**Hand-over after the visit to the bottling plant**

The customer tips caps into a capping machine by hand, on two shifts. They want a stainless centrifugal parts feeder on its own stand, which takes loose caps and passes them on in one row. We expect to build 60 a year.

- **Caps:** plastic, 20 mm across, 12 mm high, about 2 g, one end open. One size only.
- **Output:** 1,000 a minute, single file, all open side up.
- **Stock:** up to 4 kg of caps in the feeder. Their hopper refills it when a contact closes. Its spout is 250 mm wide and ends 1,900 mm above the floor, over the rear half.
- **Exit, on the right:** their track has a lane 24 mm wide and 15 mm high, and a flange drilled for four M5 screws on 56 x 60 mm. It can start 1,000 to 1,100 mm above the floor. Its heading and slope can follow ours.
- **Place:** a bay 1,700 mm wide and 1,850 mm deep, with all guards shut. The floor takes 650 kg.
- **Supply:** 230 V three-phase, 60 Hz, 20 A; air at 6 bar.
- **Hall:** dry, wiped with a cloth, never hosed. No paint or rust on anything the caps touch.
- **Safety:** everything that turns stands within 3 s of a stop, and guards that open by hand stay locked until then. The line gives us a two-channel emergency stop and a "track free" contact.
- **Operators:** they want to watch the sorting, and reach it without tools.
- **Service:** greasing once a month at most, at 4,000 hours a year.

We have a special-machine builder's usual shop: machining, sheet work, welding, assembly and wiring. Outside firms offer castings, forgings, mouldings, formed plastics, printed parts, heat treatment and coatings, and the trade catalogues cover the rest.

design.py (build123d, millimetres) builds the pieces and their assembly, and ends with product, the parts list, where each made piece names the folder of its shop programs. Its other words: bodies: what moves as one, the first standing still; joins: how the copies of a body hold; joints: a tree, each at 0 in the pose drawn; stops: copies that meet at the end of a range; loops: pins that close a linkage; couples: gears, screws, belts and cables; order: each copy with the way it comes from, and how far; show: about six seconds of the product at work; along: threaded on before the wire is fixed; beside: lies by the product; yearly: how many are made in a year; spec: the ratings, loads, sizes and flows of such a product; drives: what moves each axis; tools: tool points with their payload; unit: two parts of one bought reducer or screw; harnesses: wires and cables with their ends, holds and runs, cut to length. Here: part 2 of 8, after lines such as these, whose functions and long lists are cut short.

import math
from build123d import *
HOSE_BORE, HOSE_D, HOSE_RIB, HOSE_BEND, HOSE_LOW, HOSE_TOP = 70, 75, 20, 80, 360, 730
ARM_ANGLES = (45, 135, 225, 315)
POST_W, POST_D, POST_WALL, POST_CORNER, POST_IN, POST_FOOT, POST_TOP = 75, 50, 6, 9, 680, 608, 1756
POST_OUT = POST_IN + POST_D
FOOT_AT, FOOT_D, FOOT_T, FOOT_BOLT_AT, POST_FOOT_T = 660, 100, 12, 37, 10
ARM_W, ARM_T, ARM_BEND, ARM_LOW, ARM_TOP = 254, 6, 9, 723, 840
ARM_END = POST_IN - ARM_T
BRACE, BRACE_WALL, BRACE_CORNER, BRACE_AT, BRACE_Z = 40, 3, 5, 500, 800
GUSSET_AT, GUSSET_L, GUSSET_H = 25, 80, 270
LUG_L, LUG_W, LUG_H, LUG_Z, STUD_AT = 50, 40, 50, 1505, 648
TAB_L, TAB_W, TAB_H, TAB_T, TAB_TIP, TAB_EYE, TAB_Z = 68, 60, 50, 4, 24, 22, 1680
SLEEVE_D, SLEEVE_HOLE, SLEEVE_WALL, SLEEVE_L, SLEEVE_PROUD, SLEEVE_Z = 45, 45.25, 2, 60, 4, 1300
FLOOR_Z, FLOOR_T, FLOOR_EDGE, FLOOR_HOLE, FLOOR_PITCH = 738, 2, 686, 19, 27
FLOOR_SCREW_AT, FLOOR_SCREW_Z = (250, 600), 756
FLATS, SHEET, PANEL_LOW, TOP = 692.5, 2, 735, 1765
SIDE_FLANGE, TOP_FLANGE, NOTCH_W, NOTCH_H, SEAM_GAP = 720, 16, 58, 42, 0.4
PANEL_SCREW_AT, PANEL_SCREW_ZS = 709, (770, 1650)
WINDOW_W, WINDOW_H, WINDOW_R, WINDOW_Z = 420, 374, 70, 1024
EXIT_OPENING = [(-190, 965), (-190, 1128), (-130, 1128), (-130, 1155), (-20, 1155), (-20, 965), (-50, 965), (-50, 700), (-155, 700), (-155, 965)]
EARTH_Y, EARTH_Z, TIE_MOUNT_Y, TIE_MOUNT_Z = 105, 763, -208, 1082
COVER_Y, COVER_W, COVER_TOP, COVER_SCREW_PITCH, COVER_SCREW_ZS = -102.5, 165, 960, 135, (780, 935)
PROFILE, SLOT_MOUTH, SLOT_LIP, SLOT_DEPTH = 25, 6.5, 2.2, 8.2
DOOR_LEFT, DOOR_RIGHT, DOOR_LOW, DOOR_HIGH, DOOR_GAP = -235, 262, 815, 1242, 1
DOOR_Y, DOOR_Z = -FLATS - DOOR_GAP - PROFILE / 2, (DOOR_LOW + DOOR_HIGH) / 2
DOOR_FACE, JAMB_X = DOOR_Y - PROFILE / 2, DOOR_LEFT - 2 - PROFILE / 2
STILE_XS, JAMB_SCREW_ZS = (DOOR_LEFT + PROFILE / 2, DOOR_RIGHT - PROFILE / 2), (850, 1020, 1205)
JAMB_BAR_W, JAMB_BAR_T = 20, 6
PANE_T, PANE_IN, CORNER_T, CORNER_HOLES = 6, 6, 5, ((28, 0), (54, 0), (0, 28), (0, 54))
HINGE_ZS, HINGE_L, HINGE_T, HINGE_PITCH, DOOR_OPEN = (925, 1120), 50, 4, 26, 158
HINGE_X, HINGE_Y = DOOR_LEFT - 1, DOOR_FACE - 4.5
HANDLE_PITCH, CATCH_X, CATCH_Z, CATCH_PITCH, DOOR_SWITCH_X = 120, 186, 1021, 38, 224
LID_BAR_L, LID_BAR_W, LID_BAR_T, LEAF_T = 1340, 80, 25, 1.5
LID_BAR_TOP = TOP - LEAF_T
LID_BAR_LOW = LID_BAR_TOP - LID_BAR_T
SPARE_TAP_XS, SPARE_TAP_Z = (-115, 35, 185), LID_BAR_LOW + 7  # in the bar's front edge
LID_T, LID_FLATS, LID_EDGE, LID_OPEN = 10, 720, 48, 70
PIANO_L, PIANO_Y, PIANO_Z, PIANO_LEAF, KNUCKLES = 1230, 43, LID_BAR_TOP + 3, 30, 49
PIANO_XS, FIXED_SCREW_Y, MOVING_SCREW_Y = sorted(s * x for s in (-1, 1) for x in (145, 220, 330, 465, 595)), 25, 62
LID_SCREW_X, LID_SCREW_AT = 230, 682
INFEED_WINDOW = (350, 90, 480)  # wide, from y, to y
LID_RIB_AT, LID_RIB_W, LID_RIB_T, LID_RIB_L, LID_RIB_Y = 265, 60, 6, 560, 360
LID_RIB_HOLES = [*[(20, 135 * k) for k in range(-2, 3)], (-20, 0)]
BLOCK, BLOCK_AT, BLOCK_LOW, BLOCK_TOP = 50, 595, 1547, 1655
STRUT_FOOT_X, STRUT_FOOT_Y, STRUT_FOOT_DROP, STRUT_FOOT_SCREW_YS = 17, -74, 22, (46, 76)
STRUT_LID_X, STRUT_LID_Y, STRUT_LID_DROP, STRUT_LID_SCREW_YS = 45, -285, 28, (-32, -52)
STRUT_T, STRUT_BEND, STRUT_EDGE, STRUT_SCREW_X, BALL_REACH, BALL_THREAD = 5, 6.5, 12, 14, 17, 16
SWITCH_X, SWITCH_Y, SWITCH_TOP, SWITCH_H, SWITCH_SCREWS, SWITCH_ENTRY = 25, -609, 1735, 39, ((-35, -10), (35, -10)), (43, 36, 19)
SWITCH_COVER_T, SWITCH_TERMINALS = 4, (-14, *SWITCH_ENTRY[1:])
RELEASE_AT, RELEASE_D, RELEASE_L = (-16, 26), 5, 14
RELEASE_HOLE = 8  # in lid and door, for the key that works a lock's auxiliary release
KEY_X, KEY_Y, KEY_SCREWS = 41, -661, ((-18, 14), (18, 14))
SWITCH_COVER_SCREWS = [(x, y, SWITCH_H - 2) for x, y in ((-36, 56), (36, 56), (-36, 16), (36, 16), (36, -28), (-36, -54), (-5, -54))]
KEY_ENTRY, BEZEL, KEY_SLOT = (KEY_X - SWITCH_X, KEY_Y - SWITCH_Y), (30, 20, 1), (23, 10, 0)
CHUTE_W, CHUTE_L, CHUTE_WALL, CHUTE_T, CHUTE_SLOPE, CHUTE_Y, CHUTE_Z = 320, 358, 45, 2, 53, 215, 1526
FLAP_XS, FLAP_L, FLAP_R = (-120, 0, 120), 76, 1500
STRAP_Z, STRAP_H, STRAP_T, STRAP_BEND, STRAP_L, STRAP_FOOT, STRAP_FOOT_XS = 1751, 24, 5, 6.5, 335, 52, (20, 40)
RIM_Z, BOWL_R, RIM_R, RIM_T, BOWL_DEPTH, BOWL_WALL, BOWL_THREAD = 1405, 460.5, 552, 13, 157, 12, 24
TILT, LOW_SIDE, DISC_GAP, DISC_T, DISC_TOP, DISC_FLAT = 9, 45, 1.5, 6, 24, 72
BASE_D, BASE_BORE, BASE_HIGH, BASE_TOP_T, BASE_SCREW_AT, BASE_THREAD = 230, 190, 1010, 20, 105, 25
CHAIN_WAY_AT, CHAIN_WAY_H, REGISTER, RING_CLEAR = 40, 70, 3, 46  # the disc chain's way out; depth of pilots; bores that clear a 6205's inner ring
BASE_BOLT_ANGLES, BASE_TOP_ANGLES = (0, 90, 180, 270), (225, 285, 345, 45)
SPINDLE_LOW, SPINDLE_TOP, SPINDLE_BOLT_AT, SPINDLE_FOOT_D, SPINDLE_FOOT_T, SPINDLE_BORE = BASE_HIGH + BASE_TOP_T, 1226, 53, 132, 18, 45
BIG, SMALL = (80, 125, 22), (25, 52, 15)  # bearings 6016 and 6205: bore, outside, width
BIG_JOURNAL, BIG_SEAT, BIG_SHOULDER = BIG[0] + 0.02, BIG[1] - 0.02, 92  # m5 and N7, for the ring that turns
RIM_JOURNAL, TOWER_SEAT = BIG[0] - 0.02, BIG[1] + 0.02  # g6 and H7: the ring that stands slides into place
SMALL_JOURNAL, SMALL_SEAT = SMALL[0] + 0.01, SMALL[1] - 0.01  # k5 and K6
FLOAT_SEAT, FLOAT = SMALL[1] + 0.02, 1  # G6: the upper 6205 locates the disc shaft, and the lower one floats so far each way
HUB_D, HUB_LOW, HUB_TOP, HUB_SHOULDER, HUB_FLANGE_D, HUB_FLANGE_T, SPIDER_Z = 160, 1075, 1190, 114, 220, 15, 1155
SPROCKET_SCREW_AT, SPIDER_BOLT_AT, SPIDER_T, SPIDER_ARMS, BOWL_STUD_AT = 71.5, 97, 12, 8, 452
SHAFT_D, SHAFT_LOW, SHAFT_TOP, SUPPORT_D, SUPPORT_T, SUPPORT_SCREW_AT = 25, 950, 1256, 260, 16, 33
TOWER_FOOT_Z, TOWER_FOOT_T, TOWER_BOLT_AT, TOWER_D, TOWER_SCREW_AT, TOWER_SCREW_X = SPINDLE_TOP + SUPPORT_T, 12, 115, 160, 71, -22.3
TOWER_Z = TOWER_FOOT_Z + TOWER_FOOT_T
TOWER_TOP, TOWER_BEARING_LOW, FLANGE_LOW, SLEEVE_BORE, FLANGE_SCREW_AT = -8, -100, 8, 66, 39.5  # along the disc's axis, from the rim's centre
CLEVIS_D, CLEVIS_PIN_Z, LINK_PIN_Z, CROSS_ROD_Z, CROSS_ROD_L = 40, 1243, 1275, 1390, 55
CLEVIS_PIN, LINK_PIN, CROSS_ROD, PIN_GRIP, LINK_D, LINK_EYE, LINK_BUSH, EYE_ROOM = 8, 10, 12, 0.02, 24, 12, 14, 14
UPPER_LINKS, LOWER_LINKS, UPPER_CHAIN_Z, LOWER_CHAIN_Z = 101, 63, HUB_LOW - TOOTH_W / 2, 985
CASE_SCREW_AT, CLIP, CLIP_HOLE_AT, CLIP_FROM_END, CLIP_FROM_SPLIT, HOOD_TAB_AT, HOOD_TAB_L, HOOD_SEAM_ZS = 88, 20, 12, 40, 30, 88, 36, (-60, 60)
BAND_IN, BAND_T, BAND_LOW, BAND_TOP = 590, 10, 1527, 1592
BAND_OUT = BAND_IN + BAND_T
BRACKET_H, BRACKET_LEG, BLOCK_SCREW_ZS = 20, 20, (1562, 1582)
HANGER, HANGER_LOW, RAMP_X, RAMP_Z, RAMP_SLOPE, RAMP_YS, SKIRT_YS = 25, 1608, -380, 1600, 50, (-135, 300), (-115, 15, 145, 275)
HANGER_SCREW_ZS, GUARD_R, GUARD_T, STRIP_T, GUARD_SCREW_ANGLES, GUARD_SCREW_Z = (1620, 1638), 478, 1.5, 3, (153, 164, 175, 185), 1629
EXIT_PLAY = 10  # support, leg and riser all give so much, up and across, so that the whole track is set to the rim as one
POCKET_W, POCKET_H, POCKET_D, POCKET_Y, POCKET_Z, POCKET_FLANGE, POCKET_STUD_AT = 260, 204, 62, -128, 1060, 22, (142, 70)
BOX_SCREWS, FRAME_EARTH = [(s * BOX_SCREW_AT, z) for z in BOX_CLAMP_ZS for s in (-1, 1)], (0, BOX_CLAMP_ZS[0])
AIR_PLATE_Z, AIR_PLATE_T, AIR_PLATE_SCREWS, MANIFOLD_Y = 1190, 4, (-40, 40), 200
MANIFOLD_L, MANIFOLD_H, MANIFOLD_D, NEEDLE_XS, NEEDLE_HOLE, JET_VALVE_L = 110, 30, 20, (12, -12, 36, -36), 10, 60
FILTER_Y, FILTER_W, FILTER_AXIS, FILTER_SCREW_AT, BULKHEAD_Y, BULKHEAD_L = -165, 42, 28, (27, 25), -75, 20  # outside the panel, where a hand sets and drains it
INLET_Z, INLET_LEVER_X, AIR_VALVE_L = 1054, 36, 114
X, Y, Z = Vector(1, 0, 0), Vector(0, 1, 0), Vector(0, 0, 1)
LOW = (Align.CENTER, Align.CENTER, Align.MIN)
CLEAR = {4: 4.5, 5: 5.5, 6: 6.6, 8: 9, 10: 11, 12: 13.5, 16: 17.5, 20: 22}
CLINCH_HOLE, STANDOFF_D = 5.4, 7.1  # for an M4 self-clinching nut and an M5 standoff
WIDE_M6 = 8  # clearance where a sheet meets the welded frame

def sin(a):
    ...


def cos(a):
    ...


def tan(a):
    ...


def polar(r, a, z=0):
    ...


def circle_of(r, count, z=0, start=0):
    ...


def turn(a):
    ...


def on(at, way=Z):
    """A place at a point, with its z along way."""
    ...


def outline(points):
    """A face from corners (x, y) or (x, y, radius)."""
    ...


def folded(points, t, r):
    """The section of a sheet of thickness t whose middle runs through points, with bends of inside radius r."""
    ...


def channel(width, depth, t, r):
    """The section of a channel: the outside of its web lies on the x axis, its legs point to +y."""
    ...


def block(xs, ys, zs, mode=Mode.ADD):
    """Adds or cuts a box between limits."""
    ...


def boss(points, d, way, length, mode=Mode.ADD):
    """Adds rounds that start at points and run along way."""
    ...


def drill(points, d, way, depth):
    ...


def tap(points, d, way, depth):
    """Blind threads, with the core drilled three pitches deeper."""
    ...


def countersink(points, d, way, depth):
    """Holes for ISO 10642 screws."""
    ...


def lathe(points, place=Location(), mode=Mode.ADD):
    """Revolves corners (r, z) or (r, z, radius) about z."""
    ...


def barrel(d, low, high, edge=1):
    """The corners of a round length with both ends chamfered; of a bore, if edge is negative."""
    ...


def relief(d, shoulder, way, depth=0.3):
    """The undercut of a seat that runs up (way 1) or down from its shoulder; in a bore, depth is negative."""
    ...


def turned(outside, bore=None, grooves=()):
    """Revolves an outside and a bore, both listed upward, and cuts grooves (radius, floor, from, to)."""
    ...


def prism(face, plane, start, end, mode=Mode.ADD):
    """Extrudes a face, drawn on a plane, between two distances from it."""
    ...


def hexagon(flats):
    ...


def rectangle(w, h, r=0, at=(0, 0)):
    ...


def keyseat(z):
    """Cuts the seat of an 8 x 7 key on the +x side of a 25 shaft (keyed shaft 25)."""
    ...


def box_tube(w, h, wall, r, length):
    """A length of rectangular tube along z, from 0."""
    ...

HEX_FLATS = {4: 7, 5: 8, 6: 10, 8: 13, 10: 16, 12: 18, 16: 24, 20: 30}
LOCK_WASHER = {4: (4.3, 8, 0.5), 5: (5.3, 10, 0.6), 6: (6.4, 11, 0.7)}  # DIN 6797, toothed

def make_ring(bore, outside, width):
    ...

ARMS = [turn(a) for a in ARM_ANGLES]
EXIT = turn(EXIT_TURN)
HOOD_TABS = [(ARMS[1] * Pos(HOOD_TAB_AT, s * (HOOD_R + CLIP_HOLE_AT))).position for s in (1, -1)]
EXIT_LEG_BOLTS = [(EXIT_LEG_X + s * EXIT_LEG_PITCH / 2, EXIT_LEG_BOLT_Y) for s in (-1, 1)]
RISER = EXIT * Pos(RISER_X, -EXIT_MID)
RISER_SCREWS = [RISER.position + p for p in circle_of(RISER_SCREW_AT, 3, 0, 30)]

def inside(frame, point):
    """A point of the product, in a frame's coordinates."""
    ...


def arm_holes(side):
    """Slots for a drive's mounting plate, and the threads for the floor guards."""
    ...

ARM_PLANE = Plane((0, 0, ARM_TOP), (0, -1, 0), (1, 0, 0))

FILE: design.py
EXIT_LEG_HOLES = [inside(ARMS[3], (EXIT * Pos(x, y, ARM_TOP)).position) for x, y in EXIT_LEG_BOLTS]
HOOD_FEET = [inside(ARMS[0], p + Z * ARM_TOP) for p in HOOD_TABS]


def make_long_arm():
    with BuildPart() as arm:
        prism(channel(ARM_W, ARM_TOP - ARM_LOW, ARM_T, ARM_BEND), ARM_PLANE, -ARM_END, ARM_END)
        for side in (-1, 1):
            arm_holes(side)
        drill(circle_of(BASE_SCREW_AT, 4, ARM_TOP, 45), CLEAR[10], -Z, ARM_T)
        drill(HOOD_FEET, 4, -Z, ARM_T)
    return arm.part


def make_short_arm():
    with BuildPart() as arm:
        prism(channel(ARM_W, ARM_TOP - ARM_LOW, ARM_T, ARM_BEND), ARM_PLANE, ARM_W / 2, ARM_END)
        arm_holes(1)
        drill(EXIT_LEG_HOLES, 6, -Z, ARM_T)
    return arm.part


def make_arm_end():
    with BuildPart() as plate:
        prism(outline([(-ARM_W / 2, ARM_LOW), (ARM_W / 2, ARM_LOW), (ARM_W / 2, ARM_TOP, ARM_BEND + ARM_T), (-ARM_W / 2, ARM_TOP, ARM_BEND + ARM_T)]),
              Plane.YZ, 0, ARM_T)
        drill([(0, EARTH_Y, EARTH_Z)], 6, X, ARM_T)
    return plate.part


BRACE_HALF = BRACE_AT - ARM_W / 2 / cos(45)


def make_brace():
    half, bore = BRACE_HALF, BRACE - 2 * BRACE_WALL
    with BuildPart() as brace:
        prism(rectangle(BRACE, BRACE, BRACE_CORNER), Plane.YZ, -half - BRACE, half + BRACE)
        prism(rectangle(bore, bore, BRACE_CORNER - BRACE_WALL), Plane.YZ, -half - BRACE, half + BRACE, Mode.SUBTRACT)
        prism(outline([(-half + BRACE, -BRACE), (half - BRACE, -BRACE), (half + BRACE, BRACE), (-half - BRACE, BRACE)]),
              Plane.XY, -BRACE, BRACE, Mode.INTERSECT)
        drill([(0, 0, -BRACE / 2)], 5, Z, BRACE_WALL)  # vent
    return brace.part


POST_HOLES = [(PANEL_SCREW_AT - POST_IN - POST_D / 2, z - POST_FOOT) for z in PANEL_SCREW_ZS]  # x, z
BOX_THREADS = [*[(p, 6) for p in BOX_SCREWS], (FRAME_EARTH, 5)]


def make_post(for_box=False):
    with BuildPart() as post:
        box_tube(POST_D, POST_W, POST_WALL, POST_CORNER, POST_TOP - POST_FOOT)
        drill([(x, -POST_W / 2, z) for x, z in POST_HOLES], 6, Y, POST_W)
        if for_box:
            for (y, z), d in BOX_THREADS:
                drill([(POST_D / 2, y, z - POST_FOOT)], d, -X, POST_WALL)
            drill([(-POST_D / 2, 0, AIR_PLATE_Z + z - POST_FOOT) for z in AIR_PLATE_SCREWS], 6, X, POST_WALL)
            drill([(-POST_D / 2, 0, SLEEVE_Z - POST_FOOT)], SLEEVE_HOLE, X, POST_D)
    return post.part


def make_box_post():
    return make_post(for_box=True)


def make_cable_sleeve():
    return make_ring(SLEEVE_D - 2 * SLEEVE_WALL, SLEEVE_D, SLEEVE_L)


def make_post_cap():
    with BuildPart() as cap:
        prism(rectangle(POST_D, POST_W, POST_CORNER), Plane.XY, 0, 3)
    return cap.part


def make_post_foot():
    """The levelling foot runs in a nut that is welded on it, and is locked by another below."""
    with BuildPart() as foot:
        prism(outline([(FOOT_AT - 28, -POST_W / 2, 20), (POST_OUT, -POST_W / 2, POST_CORNER), (POST_OUT, POST_W / 2, POST_CORNER),
                       (FOOT_AT - 28, POST_W / 2, 20)]), Plane.XY, -POST_FOOT_T, 0)
        drill([(FOOT_AT, 0, 0)], CLEAR[20], -Z, POST_FOOT_T)
        drill([(POST_IN + POST_D / 2, 0, 0)], 10, -Z, POST_FOOT_T)  # drain
    return foot.part


def make_gusset():
    with BuildPart() as gusset:
        prism(outline([(0, 0), (0, GUSSET_H), (-30, GUSSET_H), (-GUSSET_L, GUSSET_H - 70), (-GUSSET_L, 0)]), Plane.XZ, -ARM_T / 2, ARM_T / 2)
    return gusset.part


def make_post_lug():
    with BuildPart() as lug:
        block((POST_IN - LUG_L, POST_IN), (-LUG_W / 2, LUG_W / 2), (0, LUG_H))
        drill([(STUD_AT, 0, 0)], 16, Z, LUG_H)
    return lug.part


def make_lifting_tab():
    """A channel with tapered cheeks, and a hole for an M20 eye bolt."""
    tip = POST_IN - TAB_L
    with BuildPart() as tab:
        prism(channel(TAB_W, TAB_H, TAB_T, TAB_T + 1), Plane((0, 0, 0), -Y, X), tip, POST_IN)
        prism(outline([(tip, -TAB_TIP), (tip, -TAB_H), (POST_IN - 10, -TAB_H)]), Plane.XZ, -TAB_W, TAB_W, Mode.SUBTRACT)
        drill([(STUD_AT, 0, 0)], TAB_EYE, -Z, TAB_T)
    return tab.part


def make_foot():
    with BuildPart() as foot:
        lathe([(0, 0), (FOOT_D / 2, 0), (FOOT_D / 2, FOOT_T, 4), (27, FOOT_T), (15, 20), (10, 20), (10, 128), (0, 128)])
        prism(hexagon(22), Plane.XY, 20, 28)
        drill([(0, s * FOOT_BOLT_AT, 0) for s in (-1, 1)], 10, Z, FOOT_T)
    return foot.part


def make_floor_guard(for_riser=False):
    """Perforated quarter floor between two arms, which lie along x and y."""
    edge, corner, rows = ARM_W / 2 + 2 * FLOOR_T, FLOOR_EDGE * tan(22.5), FLOOR_PITCH * sin(60)
    riser = inside(ARMS[2], RISER.position)
    grid = [Vector(edge + 25 + FLOOR_PITCH * (i + j % 2 / 2), edge + 25 + rows * j) for i in range(20) for j in range(23)]
    holes = [p for p in grid if max(p.X, p.Y, (p.X + p.Y) * cos(45)) < FLOOR_EDGE - 22 and not (for_riser and (p - riser).length < 72)]
    flange = folded([(edge + 2, FLOOR_T / 2), (edge - 1.5 * FLOOR_T, FLOOR_T / 2), (edge - 1.5 * FLOOR_T, 30)], FLOOR_T, FLOOR_T)
    with BuildPart() as guard:
        plan = outline([(edge, edge), (FLOOR_EDGE, edge), (FLOOR_EDGE, corner), (corner, FLOOR_EDGE), (edge, FLOOR_EDGE)])
        prism(plan.make_holes([Pos(p) * Wire.make_circle(FLOOR_HOLE / 2) for p in holes]), Plane.XY, 0, FLOOR_T)
        prism(flange, Plane.YZ, edge + 10, ARM_END - 5)
        prism(flange, Plane.XZ, -ARM_END + 5, -edge - 10)
        drill([(at, ARM_W / 2, FLOOR_SCREW_Z - FLOOR_Z) for at in FLOOR_SCREW_AT], WIDE_M6, Y, FLOOR_T)
        drill([(ARM_W / 2, at, FLOOR_SCREW_Z - FLOOR_Z) for at in FLOOR_SCREW_AT], WIDE_M6, X, FLOOR_T)
        if for_riser:
            drill([riser], HOSE_BORE + EXIT_PLAY + 2, Z, FLOOR_T)
            drill([inside(ARMS[2], p) for p in RISER_SCREWS], CLINCH_HOLE, Z, FLOOR_T)
    return guard.part


def make_front_floor_guard():
    return make_floor_guard(for_riser=True)


# Panels: each faces +x, between the posts at -45 and 45 degrees


def make_panel():
    """The welds that close the mitres of its top flange aren't drawn."""
    mid, beside, wall_top = FLATS - SHEET / 2, POST_W / 2 + SHEET / 2, TOP - 2 * SHEET
    half = [(turn(45) * Pos(SIDE_FLANGE, -beside)).position, (turn(45) * Pos(mid, -beside)).position, Vector(mid, mid * tan(22.5))]
    lip = folded([(mid, wall_top - 2), (mid, TOP - SHEET / 2), (FLATS - TOP_FLANGE, TOP - SHEET / 2)], SHEET, SHEET)
    reach = FLATS * tan(22.5) - 4
    mitre = [(flats / cos(22.5) - y * tan(22.5), y) for flats, ys in ((FLATS - TOP_FLANGE, (SEAM_GAP / 2, 6)), (FLATS - 3 * SHEET, (6, SEAM_GAP / 2)))
             for y in ys]
    with BuildPart() as panel:
        prism(folded([(p.X, p.Y) for p in half] + [(p.X, -p.Y) for p in half[::-1]], SHEET, SHEET), Plane.XY, PANEL_LOW, wall_top)
        prism(lip, Plane.XZ, -reach, reach)
        for s in (-1, 1):
            prism(lip, Plane(turn(45 * s) * Plane.XZ.location), s * NOTCH_W, s * reach)
            with Locations(turn(22.5 * s) * Pos(mid / cos(22.5), 0, wall_top)):
                Box(60, 6, 10, align=LOW, mode=Mode.SUBTRACT)
            for side in (-1, 1):
                prism(turn(22.5 * s) * outline([(x, side * y) for x, y in mitre]), Plane.XY, TOP - SHEET, TOP)
            with Locations(turn(45 * s) * Pos(FLATS, 0, TOP - NOTCH_H)):
                Box(80, 2 * NOTCH_W, NOTCH_H, align=LOW, mode=Mode.SUBTRACT)
            drill([(turn(45 * s) * Pos(PANEL_SCREW_AT, -s * POST_W / 2, z)).position for z in PANEL_SCREW_ZS], WIDE_M6, polar(1, -45 * s), SHEET)
    return panel.part


def make_rear_panel():
    """A screwdriver sets each jet's needle through it while the machine runs."""
    with BuildPart() as panel:
        add(make_panel())
        drill([(LID_SCREW_AT, s * LID_SCREW_X, TOP) for s in (-1, 1)], CLINCH_HOLE, -Z, SHEET)
        drill([(turn(-45) * Pos(FLATS, MANIFOLD_Y - x, AIR_PLATE_Z)).position for x in NEEDLE_XS], NEEDLE_HOLE, -polar(1, -45), SHEET)
    return panel.part


def make_door_panel():
    with BuildPart() as panel:
        add(make_panel())
        prism(rectangle(WINDOW_W, WINDOW_H, WINDOW_R, (0, WINDOW_Z)), Plane.YZ, FLATS - SHEET, FLATS, Mode.SUBTRACT)
        drill([(FLATS, JAMB_X, z) for z in JAMB_SCREW_ZS], CLEAR[5], -X, SHEET)
        drill([(FLATS, DOOR_SWITCH_X, CATCH_Z + s * CATCH_PITCH / 2) for s in (-1, 1)], CLEAR[4], -X, SHEET)
        drill([(FLATS, DOOR_SWITCH_X, CATCH_Z)], RELEASE_HOLE, -X, SHEET)
    return panel.part


COVER_SCREWS = [(COVER_Y + s * COVER_SCREW_PITCH / 2, z) for s in (-1, 1) for z in COVER_SCREW_ZS]
EARTH_SCREW = ARMS[3] * on((FLATS, EARTH_Y, EARTH_Z), X)
POCKET_STUDS, FILTER_SCREWS = ([(i * x, j * y) for i in (-1, 1) for j in (-1, 1)] for x, y in (POCKET_STUD_AT, FILTER_SCREW_AT))
FILTER, BULKHEAD = (ARMS[0] * Pos(FLATS, y, INLET_Z) * Plane.YZ.location for y in (FILTER_Y, BULKHEAD_Y))


def make_exit_panel():
    with BuildPart() as panel:
        add(make_panel())
        prism(outline(EXIT_OPENING), Plane.YZ, FLATS - SHEET, FLATS, Mode.SUBTRACT)
        drill([(FLATS, y, z) for y, z in COVER_SCREWS], CLINCH_HOLE, -X, SHEET)
        drill([EARTH_SCREW.position], CLEAR[6], -polar(1, -45), SHEET)
        drill([(FLATS, POCKET_Y + y, POCKET_Z + z) for y, z in POCKET_STUDS], 5, -X, SHEET)  # flush studs
        drill([(FILTER * Pos(p)).position for p in FILTER_SCREWS], CLINCH_HOLE, -polar(1, 45), SHEET)
        drill([BULKHEAD.position], 14, -polar(1, 45), SHEET)
    return panel.part


EARTH_SPACER = (7, 12, FLATS - SHEET - LOCK_WASHER[6][2] - POST_IN)  # bore, outside, length


def make_earth_spacer():
    """Bonds the exit panel to the frame's arm."""
    return make_ring(*EARTH_SPACER)


def make_exit_cover():
    with BuildPart() as cover:
        prism(rectangle(COVER_W, COVER_TOP - PANEL_LOW, 3, (COVER_Y, (COVER_TOP + PANEL_LOW) / 2)), Plane.YZ, 0, SHEET)
        drill([(0, y, z) for y, z in COVER_SCREWS], CLEAR[4], X, SHEET)
    return cover.part


def make_tie_mount():
    with BuildPart() as mount:
        prism(rectangle(25, 25, 2), Plane.XY, 0, 1.5)
        block((-6, 6), (-6, 6), (1.5, 5))
        block((-6, 6), (-2.5, 2.5), (1.5, 3.5), Mode.SUBTRACT)
    return mount.part


def make_switch_shelf():
    y, z = -FLATS + SHEET + 1.5 - SWITCH_Y, -1.5
    with BuildPart() as shelf:
        prism(folded([(y, -45), (y, z), (10, z)], 3, 4), Plane.YZ, -45, 45)
        drill([(*p, 0) for p in SWITCH_SCREWS], CLEAR[5], -Z, 3)
    return shelf.part


# Door


STILE_L, DOOR_RAIL_L, PROFILE_BORE = DOOR_HIGH - DOOR_LOW, DOOR_RIGHT - DOOR_LEFT - 2 * PROFILE, 5


def profile_rim():
    """The corners of a slotted aluminium profile 25 x 25."""
    face = PROFILE / 2
    half = [(SLOT_MOUTH / 2, face, 0), (SLOT_MOUTH / 2, face - SLOT_LIP, 0), (7, face - SLOT_LIP, 0), (7, 8.6, 0), (2.7, face - SLOT_DEPTH, 0)]
    side = [(face, face, 1.5), *half, *[(-x, y, r) for x, y, r in half[::-1]]]
    return [(x * c - y * s, x * s + y * c, r) for c, s in ((1, 0), (0, 1), (-1, 0), (0, -1)) for x, y, r in side]


def make_profile(length):
    with BuildPart() as profile:
        prism(outline(profile_rim()), Plane.XY, 0, length)
        drill([(0, 0, 0)], PROFILE_BORE, Z, length)
    return profile.part


def make_door_stile():
    return make_profile(STILE_L)


def make_door_rail():
    return make_profile(DOOR_RAIL_L)


def make_jamb_strip(width, t):
    with BuildPart() as strip:
        prism(rectangle(width, STILE_L, 2, (0, DOOR_Z)), Plane.XY, 0, t)
        drill([(0, z, 0) for z in JAMB_SCREW_ZS], CLEAR[5], Z, t)
    return strip.part


def make_jamb_shim():
    """Stands the jamb, and so the door, off the panel."""
    return make_jamb_strip(PROFILE, DOOR_GAP)


def make_jamb_bar():
    """Behind the panel, it spreads the open door's leverage over the jamb's whole length."""
    return make_jamb_strip(JAMB_BAR_W, JAMB_BAR_T)


def make_door_pane():
    less = 2 * (PROFILE - PANE_IN)
    with BuildPart() as pane:
        prism(rectangle(DOOR_RIGHT - DOOR_LEFT - less, DOOR_HIGH - DOOR_LOW - less, 3, ((DOOR_LEFT + DOOR_RIGHT) / 2, DOOR_Z)),
              Plane.XY, -PANE_T / 2, PANE_T / 2)
        drill([(CATCH_X, CATCH_Z + s * CATCH_PITCH / 2, -PANE_T / 2) for s in (-1, 1)], CLEAR[5], Z, PANE_T)
        drill([(DOOR_SWITCH_X, CATCH_Z, -PANE_T / 2)], RELEASE_HOLE, Z, PANE_T)
    return pane.part


def make_corner_plate():
    with BuildPart() as plate:
        prism(outline([(-10, -10, 3), (64, -10, 3), (64, 10, 3), (10, 10, 3), (10, 64, 3), (-10, 64, 3)]), Plane.XY, 0, CORNER_T)
        drill([(*p, 0) for p in CORNER_HOLES], CLEAR[5], Z, CORNER_T)
    return plate.part


def make_slot_nut():
    """Lies along x under the lips of a slot whose face is z = 0."""
    with BuildPart() as nut:
        block((-8, 8), (-5, 5), (-SLOT_LIP - 3, -SLOT_LIP))
        block((-8, 8), (-3, 3), (-SLOT_LIP, -0.5))
        drill([(0, 0, 0)], 5, -Z, SLOT_DEPTH)
    return nut.part


def make_door_hinge_leaf(side):
    """side -1: the leaf on the jamb, with the pin; 1: the leaf on the door."""
    high, end = DOOR_FACE - HINGE_Y, HINGE_L / 2
    with BuildPart() as leaf:
        prism(rectangle(20, HINGE_L, 2, (side * 15, 0)), Plane.XY, 0, HINGE_T)
        for start, length in ((-12.8, 25.6),) if side > 0 else ((-end, 12), (end - 12, 12)):
            boss([(0, start, high)], 8.6, Y, length)
            block((0, side * 8), (start, start + length), (0.2, HINGE_T))
        boss([(0, -end, high)], 4.1 if side > 0 else 4, Y, HINGE_L, Mode.SUBTRACT if side > 0 else Mode.ADD)
        drill([(side * (PROFILE / 2 + 1), s * HINGE_PITCH / 2, 0) for s in (-1, 1)], CLEAR[5], Z, HINGE_T)
    return leaf.part


def make_door_handle():
    end = HANDLE_PITCH / 2
    with BuildPart() as handle:
        prism(outline([(-end - 10, 0), (-end + 10, 0), (-end + 12, 30, 10), (end - 12, 30, 10), (end - 10, 0), (end + 10, 0),
                       (end + 6, 45, 20), (-end - 6, 45, 20)]), Plane.YZ, -10, 10)
        drill([(0, s * end, 0) for s in (-1, 1)], CLEAR[5], Z, 5)
        drill([(0, s * end, 5) for s in (-1, 1)], 10, Z, 45)
    return handle.part


MAGNET_H, TONGUE_L, TONGUE_W, TONGUE_T, DOOR_SWITCH_H, DOOR_SWITCH_D = 19, 24, 14, 3, 120, 32


def make_door_magnet():
    with BuildPart() as magnet:
        prism(rectangle(20, 52, 3), Plane.XY, -MAGNET_H, 0)
        drill([(0, s * CATCH_PITCH / 2, 0) for s in (-1, 1)], 4, -Z, 13)
    return magnet.part


def make_door_key():
    """The tongue on the magnet's face; the switch's bolt drops into its eye."""
    with BuildPart() as key:
        prism(outline([(-TONGUE_W / 2, 0), (-TONGUE_W / 2, -TONGUE_L, 4), (TONGUE_W / 2, -TONGUE_L, 4), (TONGUE_W / 2, 0)]), Plane.YZ, -TONGUE_T / 2, TONGUE_T / 2)
        drill([(-TONGUE_T / 2, 0, 8 - TONGUE_L)], 7, X, TONGUE_T)
    return key.part


def make_door_switch():
    """Guard-locking tongue switch behind the panel. A spring locks it, and its solenoid or its release frees it; the magnet then keeps the door shut."""
    reach = DOOR_Y + PANE_T / 2 + MAGNET_H + FLATS - SHEET
    with BuildPart() as switch:
        block((-12, 12), (-30, 30), (-reach, 0))
        prism(rectangle(DOOR_SWITCH_X - CATCH_X + 22, DOOR_SWITCH_H, 2, ((CATCH_X - DOOR_SWITCH_X + 2) / 2, 0)), Plane.XY, -reach - DOOR_SWITCH_D, -reach)
        prism(rectangle(12, TONGUE_W + 4, 1, (CATCH_X - DOOR_SWITCH_X, 0)), Plane.XY, -reach - TONGUE_L - 2, -reach, Mode.SUBTRACT)
        drill([(0, s * CATCH_PITCH / 2, 0) for s in (-1, 1)], 4, -Z, 13)
        drill([(0, 0, 0)], RELEASE_D, -Z, RELEASE_L)
    return switch.part


def make_lock_release():
    """A guard lock's auxiliary release: turned with a hexagon key, it draws the bolt and opens the stop circuit, with or without power."""
    with BuildPart() as release:
        boss([(0, 0, 0)], RELEASE_D, -Z, RELEASE_L)
        prism(hexagon(3), Plane.XY, -3, 0, Mode.SUBTRACT)
    return release.part


# Lids

HANGER_XS = (RAMP_X - HANGER / 2, -GUARD_R - GUARD_T - STRIP_T - HANGER / 2)
STRUT_FOOT, STRUT_LID = Vector(STRUT_FOOT_X, STRUT_FOOT_Y, LID_BAR_LOW - STRUT_FOOT_DROP), Vector(STRUT_LID_X, STRUT_LID_Y, TOP - STRUT_LID_DROP)
STRUT_L = (STRUT_LID - STRUT_FOOT).length
LID_HINGE = Pos(0, -PIANO_Y, PIANO_Z)
STRUT_STROKE = ((LID_HINGE * Rot(-LID_OPEN, 0, 0) * LID_HINGE.inverse() * Pos(STRUT_LID)).position - STRUT_FOOT).length - STRUT_L
STRUT_BRACKETS = [Pos(STRUT_FOOT_X - BALL_REACH, STRUT_FOOT_Y, LID_BAR_LOW), Pos(STRUT_LID_X - BALL_REACH, STRUT_LID_Y, TOP)]
STRUT_BOLTS = [[(bracket * Pos(STRUT_SCREW_X, y)).position for y in ys] for bracket, ys in zip(STRUT_BRACKETS, (STRUT_FOOT_SCREW_YS, STRUT_LID_SCREW_YS))]


LID_BAR_HOLES = [([(s * BLOCK_AT, 0, LID_BAR_LOW) for s in (-1, 1)], CLEAR[12]), ([(x, 0, LID_BAR_LOW) for x in HANGER_XS], CLEAR[8])]
LID_BAR_TAPS = [([(x, s * FIXED_SCREW_Y, LID_BAR_TOP) for x in PIANO_XS for s in (-1, 1)], 4, -Z, 10), (STRUT_BOLTS[0], 5, Z, 11),
                ([(s * (CHUTE_W / 2 + x), LID_BAR_W / 2, STRAP_Z) for s in (-1, 1) for x in STRAP_FOOT_XS], 6, -Y, 16),
                ([(x, -LID_BAR_W / 2, SPARE_TAP_Z) for x in SPARE_TAP_XS], 5, Y, 10)]


def make_lid_bar():
    with BuildPart() as bar:
        prism(rectangle(LID_BAR_L, LID_BAR_W), Plane.XY, LID_BAR_LOW, LID_BAR_TOP)
        for points, d in LID_BAR_HOLES:
            drill(points, d, Z, LID_BAR_T)
        for threads in LID_BAR_TAPS:
            tap(*threads)
    return bar.part


BAND_SLOT, BLOCK_TAP = (BAND_IN - 0.6, BAND_OUT + 0.4), ([(BLOCK_AT, 0, BLOCK_TOP)], 12, -Z, 28)
BLOCK_SCREWS = [(BLOCK_AT + BLOCK / 2, 0, z) for z in BLOCK_SCREW_ZS]


def make_bar_block():
    """Straddles the band and carries the lid bar's rod."""
    with BuildPart() as piece:
        block((BLOCK_AT - BLOCK / 2, BLOCK_AT + BLOCK / 2), (-BLOCK / 2, BLOCK / 2), (BLOCK_LOW, BLOCK_TOP))
        block(BAND_SLOT, (-BLOCK, BLOCK), (BLOCK_LOW, BAND_TOP), Mode.SUBTRACT)
        drill(BLOCK_SCREWS, 8, -X, BLOCK / 2)
        tap(*BLOCK_TAP)
    return piece.part


def make_piano_leaf(side):
    """side 1: the leaf on the bar, with the pin; -1: the leaf under the lid. The pin lies along x."""
    each, low = PIANO_L / KNUCKLES, LID_BAR_TOP - PIANO_Z
    starts = [-PIANO_L / 2 + each * k + 0.15 for k in range(side < 0, KNUCKLES, 2)]
    with BuildPart() as leaf:
        block((-PIANO_L / 2, PIANO_L / 2), (side * 3.3, side * PIANO_LEAF), (low, low + LEAF_T))
        boss([(x, 0, 0) for x in starts], 6, X, each - 0.3)
        with Locations(*[(x + each / 2 - 0.15, side * 2.2, low + LEAF_T / 2) for x in starts]):
            Box(each - 0.3, 3, LEAF_T)
        boss([(-PIANO_L / 2, 0, 0)], 3 if side > 0 else 3.1, X, PIANO_L, Mode.ADD if side > 0 else Mode.SUBTRACT)
        drill([(x, PIANO_Y - (FIXED_SCREW_Y if side > 0 else MOVING_SCREW_Y), low) for x in PIANO_XS], CLEAR[5], Z, LEAF_T)
    return leaf.part


def lid_blank(side):
    corner = LID_FLATS * tan(22.5)
    half = [(LID_FLATS, LID_EDGE, 5), (LID_FLATS, corner, 5), (corner, LID_FLATS, 5)]
    prism(outline([(x, side * y, r) for x, y, r in half] + [(-x, side * y, r) for x, y, r in half[::-1]]), Plane.XY, 0, LID_T)
    drill([(x, side * MOVING_SCREW_Y, 0) for x in PIANO_XS], CLEAR[5], Z, LID_T)


def make_front_lid():
    with BuildPart() as lid:
        lid_blank(-1)
        drill([(p.X, p.Y, 0) for p in STRUT_BOLTS[1]] + [(KEY_X + x, KEY_Y + y, 0) for x, y in KEY_SCREWS], CLEAR[5], Z, LID_T)
        drill([Vector(SWITCH_X, SWITCH_Y) + RELEASE_AT], RELEASE_HOLE, Z, LID_T)
    return lid.part


LID_RIB_SCREWS = [(s * (LID_RIB_AT + x), LID_RIB_Y + y) for s in (-1, 1) for x, y in LID_RIB_HOLES]


def make_rear_lid():
    wide, near, far = INFEED_WINDOW
    with BuildPart() as lid:
        lid_blank(1)
        prism(rectangle(wide, far - near, 10, (0, (near + far) / 2)), Plane.XY, 0, LID_T, Mode.SUBTRACT)
        drill([(s * LID_SCREW_X, LID_SCREW_AT, 0) for s in (-1, 1)] + [(*p, 0) for p in LID_RIB_SCREWS], CLEAR[5], Z, LID_T)
    return lid.part


def make_lid_rib():
    """Stiffens the rear lid on each side of its window."""
    with BuildPart() as rib:
        prism(rectangle(LID_RIB_W, LID_RIB_L), Plane.XY, -LID_RIB_T / 2, LID_RIB_T / 2)
        drill([(*p, -LID_RIB_T / 2) for p in LID_RIB_HOLES], CLEAR[5], Z, LID_RIB_T)
    return rib.part


def make_ball_bracket(drop, screws):
    """An angle whose flange lies over the ball; the stud sits on the face x = 0."""
    section = folded([(STRUT_SCREW_X + STRUT_EDGE, -STRUT_T / 2), (-STRUT_T / 2, -STRUT_T / 2), (-STRUT_T / 2, -drop - STRUT_EDGE)], STRUT_T, STRUT_BEND)
    with BuildPart() as bracket:
        prism(section, Plane.XZ, -max(0, *screws) - STRUT_EDGE, -min(0, *screws) + STRUT_EDGE)
        drill([(STRUT_SCREW_X, y, 0) for y in screws], CLEAR[5], -Z, STRUT_T)
        drill([(0, 0, -drop)], CLEAR[8], -X, STRUT_T)
    return bracket.part


def make_strut_foot_bracket():
    """Its flange ends at the bar's edge, where the spring swings up."""
    with BuildPart() as bracket:
        add(make_ball_bracket(STRUT_FOOT_DROP, STRUT_FOOT_SCREW_YS))
        block((-STRUT_T, STRUT_SCREW_X + STRUT_EDGE), (-STRUT_EDGE, -STRUT_FOOT_Y - LID_BAR_W / 2), (-STRUT_T - STRUT_BEND - 0.5, 0), Mode.SUBTRACT)
    return bracket.part


def make_strut_bracket():
    return make_ball_bracket(STRUT_LID_DROP, STRUT_LID_SCREW_YS)


# The gas spring gives 17 N m against the open lid's 9.4, and 27 against the shut lid's 27.5; they balance below about 10 degrees.
# Its end stop ends the lid's travel; the lid bar's supports then bear about 60 N at the lid's edge.
STRUT_TUBE_END = 160


def ball_socket(z, way):
    """An end fitting at z on the strut's axis, open toward -x."""
    with Locations((0, 0, z)):
        Sphere(8.5)
    boss([(0, 0, z)], 10, way, 20)
    with Locations((0, 0, z)):
        Sphere(5.05, mode=Mode.SUBTRACT)
    drill([(0, 0, z)], 9, -X, 10)


def make_gas_spring_tube():
    with BuildPart() as tube:
        lathe([(0, 18), (9, 18, 3), (9, STRUT_TUBE_END, 2), (4.05, STRUT_TUBE_END), (4.05, STRUT_TUBE_END - 20),
               (7.5, STRUT_TUBE_END - 20), (7.5, 25), (0, 25)])
        ball_socket(0, Z)
    return tube.part


def make_gas_spring_rod():
    piston = STRUT_TUBE_END - 20 - STRUT_STROKE
    with BuildPart() as rod:
        lathe([(0, piston - 10), (7.45, piston - 10), (7.45, piston), (4, piston), (4, STRUT_L - 15), (0, STRUT_L - 15)])
        ball_socket(STRUT_L, -Z)
    return rod.part

def make_ball_stud():
    """The ball stands on +z, the M8 thread points to -z."""
    with BuildPart() as stud:
        boss([(0, 0, 0)], 8, -Z, BALL_THREAD)
        prism(hexagon(HEX_FLATS[8]), Plane.XY, 0, 5)
        lathe([(0, 5), (5, 5), (3, BALL_REACH - 7), (3, BALL_REACH), (0, BALL_REACH)])
        with Locations((0, 0, BALL_REACH)):
            Sphere(5)
    return stud.part


def switch_case(low, high):
    """Adds the tongue switch's case between two levels, with the notches for its screws and the key's slot."""
    prism(outline([(-43, -63, 4), (43, -63, 4), (43, 63, 9), (-43, 63, 9)]), Plane.XY, low, high)
    for x, y in SWITCH_SCREWS:
        prism(rectangle(24, 26, 5, (x * 1.15, y + 4)), Plane.XY, 22, SWITCH_H, Mode.SUBTRACT)
    prism(rectangle(*KEY_SLOT, KEY_ENTRY), Plane.XY, 10, SWITCH_H, Mode.SUBTRACT)


def make_lid_switch():
    """Guard-locking tongue switch, lying on its back."""
    with BuildPart() as switch:
        switch_case(0, SWITCH_H - SWITCH_COVER_T)
        drill([(*p, 0) for p in SWITCH_SCREWS], CLEAR[5], Z, SWITCH_H)
        drill(SWITCH_COVER_SCREWS, 4, -Z, 10)
        prism(rectangle(62, 50, 4, (0, 34)), Plane.XY, 4, SWITCH_H, Mode.SUBTRACT)  # the wiring room and its terminals
        block((-31, SWITCH_TERMINALS[0]), (16, 56), (4, 25))
        drill([SWITCH_ENTRY], 20, -X, 12)
    return switch.part


def make_switch_cover():
    with BuildPart() as cover:
        switch_case(SWITCH_H - SWITCH_COVER_T, SWITCH_H)
        fillet(cover.faces().sort_by(Axis.Z)[-1].outer_wire().edges(), 1.5)
        drill(SWITCH_COVER_SCREWS, 8, Z, 2)
        drill(SWITCH_COVER_SCREWS, CLEAR[4], -Z, SWITCH_COVER_T)
        drill([(*RELEASE_AT, SWITCH_H)], RELEASE_D, -Z, SWITCH_COVER_T)
        prism(rectangle(*BEZEL, KEY_ENTRY), Plane.XY, SWITCH_H - 3, SWITCH_H, Mode.SUBTRACT)
    return cover.part


def make_switch_bezel():
    with BuildPart() as bezel:
        prism(rectangle(*BEZEL, KEY_ENTRY), Plane.XY, SWITCH_H - 3, SWITCH_H + 0.5)
        prism(rectangle(*KEY_SLOT, KEY_ENTRY), Plane.XY, 0, SWITCH_H + 1, Mode.SUBTRACT)
    return bezel.part


def make_gland(cable):
    """Cable gland M20, with its thread pointing to -z."""
    with BuildPart() as gland:
        boss([(0, 0, 0)], 20, -Z, 9)
        prism(hexagon(24), Plane.XY, 0, 5)
        lathe([(0, 5), (10, 5), (10, 8), (11.5, 8), (11.5, 29, 6), (0, 29)])
        prism(hexagon(24), Plane.XY, 8, 21)
        drill([(0, 0, -9)], cable, Z, 38)
    return gland.part


def make_lid_key():
    with BuildPart() as key:
        prism(folded([(24, -1.5), (0, -1.5), (0, -53)], 3, 3), Plane.YZ, -10, 10)
        prism(rectangle(52, 18, 3, (0, 15)), Plane.XY, -3, 0)
        drill([(*p, 0) for p in KEY_SCREWS], CLEAR[4], -Z, 3)
        prism(rectangle(10, 8, 1, (0, -43)), Plane.XZ, -2, 2, Mode.SUBTRACT)
    return key.part


def make_infeed_chute():
    with BuildPart() as chute:
        prism(channel(CHUTE_W, CHUTE_WALL, CHUTE_T, CHUTE_T), Plane.XZ, -CHUTE_L, 0)
        drill([(x, 12, 0) for x in FLAP_XS], CLEAR[4], Z, CHUTE_T)
    return chute.part


def make_chute_flap():
    with BuildPart() as flap:
        prism(rectangle(CHUTE_W - 8, FLAP_L + 24, 5, (0, 12 - FLAP_L / 2)), Plane.XY, -GUARD_T, 0)
        boss([(0, FLAP_R - FLAP_L + 0.5, 0)], 2 * FLAP_R, -Z, GUARD_T, Mode.INTERSECT)
        drill([(x, 12, 0) for x in FLAP_XS], CLEAR[4], -Z, GUARD_T)
    return flap.part


def make_chute_strap():
    mid = STRAP_T / 2
    with BuildPart() as strap:
        prism(folded([(STRAP_FOOT, mid), (mid, mid), (mid, STRAP_L)], STRAP_T, STRAP_BEND), Plane.XY, -STRAP_H / 2, STRAP_H / 2)
        drill([(x, 0, 0) for x in STRAP_FOOT_XS], CLEAR[6], Y, STRAP_T)
    return strap.part


# Spindle


BASE_OUTSIDE, BASE_INSIDE = barrel(BASE_D, ARM_TOP, BASE_HIGH), barrel(BASE_BORE, ARM_TOP, BASE_HIGH, -1)
BASE_TAPS = [([polar(BASE_SCREW_AT, a - ARM_ANGLES[1], z) for a in angles], 10, way, BASE_THREAD)
             for angles, z, way in ((BASE_BOLT_ANGLES, ARM_TOP, Z), (BASE_TOP_ANGLES, BASE_HIGH, -Z))]


def make_lower_base():
    """Thick tube, cut away for the disc chain on its +x side, which faces the idler."""
    with BuildPart() as base:
        turned(BASE_OUTSIDE, BASE_INSIDE)
        block((CHAIN_WAY_AT, BASE_D), (-BASE_D, BASE_D), (BASE_HIGH - CHAIN_WAY_H, BASE_HIGH), Mode.SUBTRACT)
        for threads in BASE_TAPS:
            tap(*threads)
    return base.part


BASE_TOP_OUTSIDE = [*barrel(BASE_BORE - 0.1, -REGISTER, 0, 0.5)[:2], (BASE_BORE / 2 - 0.05, 0), *barrel(BASE_D, 0, BASE_TOP_T + REGISTER)]
BASE_TOP_INSIDE = [(RING_CLEAR / 2, -REGISTER), (RING_CLEAR / 2, BASE_TOP_T), (SPINDLE_FOOT_D / 2, BASE_TOP_T),
                   *barrel(SPINDLE_FOOT_D, 0, BASE_TOP_T + REGISTER, -0.5)[2:]]
BASE_TOP_HOLES = [polar(BASE_SCREW_AT, a, BASE_TOP_T + REGISTER) for a in BASE_TOP_ANGLES] + circle_of(SPINDLE_BOLT_AT, 4, BASE_TOP_T)
BASE_TOP_TAPS = (circle_of(CASE_SCREW_AT, 3, BASE_TOP_T + REGISTER, 15), 6, -Z, 12)


def make_base_top():
    """Its pilot sits in the lower base, and the spindle's foot in its recess."""
    with BuildPart() as top:
        turned(BASE_TOP_OUTSIDE, BASE_TOP_INSIDE)
        drill(BASE_TOP_HOLES, CLEAR[10], -Z, BASE_TOP_T + REGISTER)
        tap(*BASE_TOP_TAPS)
    return top.part


def two_seats(d, low, high, width, between):
    """The bore of a housing with a bearing's seat at each end: four corners for the lower seat, four for the upper."""
    mouths = barrel(d, low, high, -0.5)
    return [*mouths[:2], (d / 2, low + width), (between / 2, low + width), (between / 2, high - width), (d / 2, high - width), *mouths[2:]]


def waist(d, low, high):
    """The corners of a length that is eased between two seats of a shaft."""
    return [(d / 2, low), (d / 2 - 0.5, low + 2), (d / 2 - 0.5, high - 2), (d / 2, high)]


SHAFT_SHOULDERS, HUB_SHOULDERS = (SPINDLE_LOW + FLOAT + SMALL[2], SPINDLE_TOP - SMALL[2]), (HUB_LOW + BIG[2], HUB_TOP - BIG[2])
FLOAT_SHOULDER = SHAFT_SHOULDERS[0] + FLOAT
SPINDLE_OUTSIDE = [*barrel(SPINDLE_FOOT_D - 0.06, SPINDLE_LOW, SPINDLE_LOW + SPINDLE_FOOT_T), (BIG_SHOULDER / 2, SPINDLE_LOW + SPINDLE_FOOT_T, 2),
                   (BIG_SHOULDER / 2, HUB_LOW),
                   (RIM_JOURNAL / 2, HUB_LOW), *waist(RIM_JOURNAL, HUB_SHOULDERS[0] + 2, HUB_SHOULDERS[1] - 2), *barrel(RIM_JOURNAL, 0, SPINDLE_TOP)[2:]]
SPINDLE_INSIDE = [*two_seats(FLOAT_SEAT, SPINDLE_LOW, SPINDLE_TOP, FLOAT_SHOULDER - SPINDLE_LOW, SPINDLE_BORE)[:4],
                  *two_seats(SMALL_SEAT, SPINDLE_LOW, SPINDLE_TOP, SMALL[2], SPINDLE_BORE)[4:]]
SPINDLE_RELIEFS = [relief(FLOAT_SEAT, FLOAT_SHOULDER, -1, -0.3), relief(SMALL_SEAT, SHAFT_SHOULDERS[1], 1, -0.3), relief(RIM_JOURNAL, HUB_LOW, 1)]
SPINDLE_BOLTS, SPINDLE_TAPS = circle_of(SPINDLE_BOLT_AT, 4, SPINDLE_LOW), (circle_of(SUPPORT_SCREW_AT, 6, SPINDLE_TOP), 6, -Z, 14)


def make_spindle_housing():
    """Seats for two 6016 bearings outside and two 6205 inside."""
    with BuildPart() as spindle:
        turned(SPINDLE_OUTSIDE, SPINDLE_INSIDE, SPINDLE_RELIEFS)
        drill(SPINDLE_BOLTS, 10, Z, SPINDLE_FOOT_T)
        tap(*SPINDLE_TAPS)
    return spindle.part


DISC_KEY_Z, SHAFT_BODY = LOWER_CHAIN_Z - 14, 30
SHAFT_WAIST = (SMALL_JOURNAL / 2, SHAFT_D / 2 - 0.5, LOWER_CHAIN_Z + 7, SPINDLE_LOW - 2)  # the lower bearing slides freely from the sprocket's seat to its journal
SHAFT_OUTSIDE = [*barrel(SHAFT_D, SHAFT_LOW, SHAFT_TOP)[:2], (SHAFT_D / 2, SHAFT_WAIST[2] + 2), (SMALL_JOURNAL / 2, SHAFT_WAIST[3] - 2),
                 (SMALL_JOURNAL / 2, SHAFT_SHOULDERS[0]), *barrel(SHAFT_BODY, *SHAFT_SHOULDERS, 0.5),
                 (SMALL_JOURNAL / 2, SHAFT_SHOULDERS[1]), *barrel(SMALL_JOURNAL, SHAFT_LOW, SHAFT_TOP)[2:]]
SHAFT_RELIEFS = [relief(SMALL_JOURNAL, SHAFT_SHOULDERS[0], -1), relief(SMALL_JOURNAL, SHAFT_SHOULDERS[1], 1)]


def make_disc_shaft():
    with BuildPart() as shaft:
        turned(SHAFT_OUTSIDE, grooves=[*SHAFT_RELIEFS, SHAFT_WAIST])
        keyseat(DISC_KEY_Z)
        drill([(-SHAFT_D / 2, 0, CLEVIS_PIN_Z)], CLEVIS_PIN, X, SHAFT_D)
    return shaft.part


HUB_OUTSIDE = [*barrel(HUB_D, HUB_LOW, HUB_TOP)[:2], (HUB_D / 2, SPIDER_Z - HUB_FLANGE_T, 2), *barrel(HUB_FLANGE_D, SPIDER_Z - HUB_FLANGE_T, SPIDER_Z),
               (HUB_D / 2, SPIDER_Z), *barrel(HUB_D, HUB_LOW, HUB_TOP)[2:]]
HUB_INSIDE = two_seats(BIG_SEAT, HUB_LOW, HUB_TOP, BIG[2], HUB_SHOULDER)
HUB_RELIEFS = [relief(BIG_SEAT, HUB_SHOULDERS[0], -1, -0.3), relief(BIG_SEAT, HUB_SHOULDERS[1], 1, -0.3), relief(HUB_D, SPIDER_Z, 1)]
HUB_TAPS, SPIDER_BOLTS = (circle_of(SPROCKET_SCREW_AT, 6, HUB_LOW), 8, Z, 15), circle_of(SPIDER_BOLT_AT, SPIDER_ARMS, SPIDER_Z, 22.5)


def make_rim_housing():
    with BuildPart() as hub:
        turned(HUB_OUTSIDE, HUB_INSIDE, HUB_RELIEFS)
        tap(*HUB_TAPS)
        drill(SPIDER_BOLTS, 8, -Z, HUB_FLANGE_T)
    return hub.part


PRELOAD_OUTSIDE, PRELOAD_INSIDE = (barrel(d, HUB_TOP, SPINDLE_TOP - REGISTER, edge) for d, edge in ((BIG_SHOULDER, 0.5), (BIG[0] + 0.2, -0.5)))


def make_bearing_spacer():
    """Faced to length at assembly, so that the support plate clamps the inner rings of the rim bearings."""
    with BuildPart() as spacer:
        turned(PRELOAD_OUTSIDE, PRELOAD_INSIDE)
    return spacer.part


BETWEEN_OUTSIDE, BETWEEN_INSIDE = (barrel(d, *HUB_SHOULDERS, edge) for d, edge in ((BIG_SHOULDER, 0.5), (BIG[0] + 0.2, -0.5)))


def make_inner_spacer():
    """Stands between those inner rings, and is faced to match the rim housing's shoulders, so that no clamping force goes through the balls."""
    with BuildPart() as spacer:
        turned(BETWEEN_OUTSIDE, BETWEEN_INSIDE)
    return spacer.part


SUPPORT_OUTSIDE = barrel(SUPPORT_D, -REGISTER, SUPPORT_T)
SUPPORT_INSIDE = [*barrel(BIG[0] + 0.1, -REGISTER, 0, -0.5)[:2], (BIG[0] / 2 + 0.05, 0), (RING_CLEAR / 2, 0), (RING_CLEAR / 2, SUPPORT_T)]
SUPPORT_SCREWS, TOWER_BOLTS = circle_of(SUPPORT_SCREW_AT, 6, SUPPORT_T), circle_of(TOWER_BOLT_AT, 12, SUPPORT_T)


def make_support_plate():
    """Twelve threads let the tower, and so the loading area, be turned in steps of 30 degrees."""
    with BuildPart() as plate:
        turned(SUPPORT_OUTSIDE, SUPPORT_INSIDE)
        countersink(SUPPORT_SCREWS, 6, -Z, SUPPORT_T)
        drill(TOWER_BOLTS, 12, -Z, SUPPORT_T + REGISTER)
    return plate.part


TOWER_SCREWS = [p + X * TOWER_SCREW_X for p in circle_of(TOWER_SCREW_AT, 4)]
TOWER_FOOT_HOLES = (circle_of(TOWER_BOLT_AT, 4, 0, 45), 16)
TOWER_LEAN = Pos(0, 0, RIM_Z) * Rot(0, TILT, 0)


def make_tower_foot():
    """The wide bolt holes let the tower be shifted until the disc's gap is even."""
    with BuildPart() as foot:
        lathe([(36, 0), (SUPPORT_D / 2, 0), (SUPPORT_D / 2, TOWER_FOOT_T), (36, TOWER_FOOT_T)])
        drill(*TOWER_FOOT_HOLES, Z, TOWER_FOOT_T)
        countersink(TOWER_SCREWS, 8, Z, TOWER_FOOT_T)
    return foot.part


TOWER_LOW, TOWER_THREAD, TOWER_SHOULDERS = -167, 16, (TOWER_BEARING_LOW + BIG[2], TOWER_TOP - BIG[2])
TOWER_NECK, TOWER_NECK_LOW = 146, -90
TOWER_OUTSIDE = [(TOWER_D / 2, TOWER_LOW), (TOWER_D / 2, TOWER_NECK_LOW - 12), (TOWER_NECK / 2, TOWER_NECK_LOW),
                 *barrel(TOWER_NECK, TOWER_LOW, TOWER_TOP, 2)[2:]]
TOWER_INSIDE = [(TOWER_SEAT / 2 + 0.5, TOWER_LOW), *two_seats(TOWER_SEAT, TOWER_BEARING_LOW, TOWER_TOP, BIG[2], HUB_SHOULDER)]
TOWER_RELIEFS = [relief(TOWER_SEAT, TOWER_SHOULDERS[0], -1, -0.3), relief(TOWER_SEAT, TOWER_SHOULDERS[1], 1, -0.3)]


def make_tower():
    """Drawn on its own axis; the base is milled at the disc's tilt."""
    upright = TOWER_LEAN.inverse()
    with BuildPart() as tower:
        turned(TOWER_OUTSIDE, TOWER_INSIDE, TOWER_RELIEFS)
        split(bisect_by=Plane(upright * Pos(0, 0, TOWER_Z)))
        tap([(upright * Pos(p + Z * TOWER_Z)).position for p in TOWER_SCREWS], 8, Plane(upright).z_dir, TOWER_THREAD)
    return tower.part


SLEEVE_LOW, CIRCLIP_SEAT = TOWER_BEARING_LOW - 8, 76.5
SLEEVE_OUTSIDE = [*barrel(BIG_JOURNAL, SLEEVE_LOW, 0)[:2], *waist(BIG_JOURNAL, TOWER_SHOULDERS[0] + 2, TOWER_SHOULDERS[1] - 2),
                  (BIG_JOURNAL / 2, TOWER_TOP), *barrel(BIG_SHOULDER, TOWER_TOP, FLANGE_LOW, 0.5)]
SLEEVE_INSIDE = barrel(SLEEVE_BORE, SLEEVE_LOW, FLANGE_LOW, -0.5)
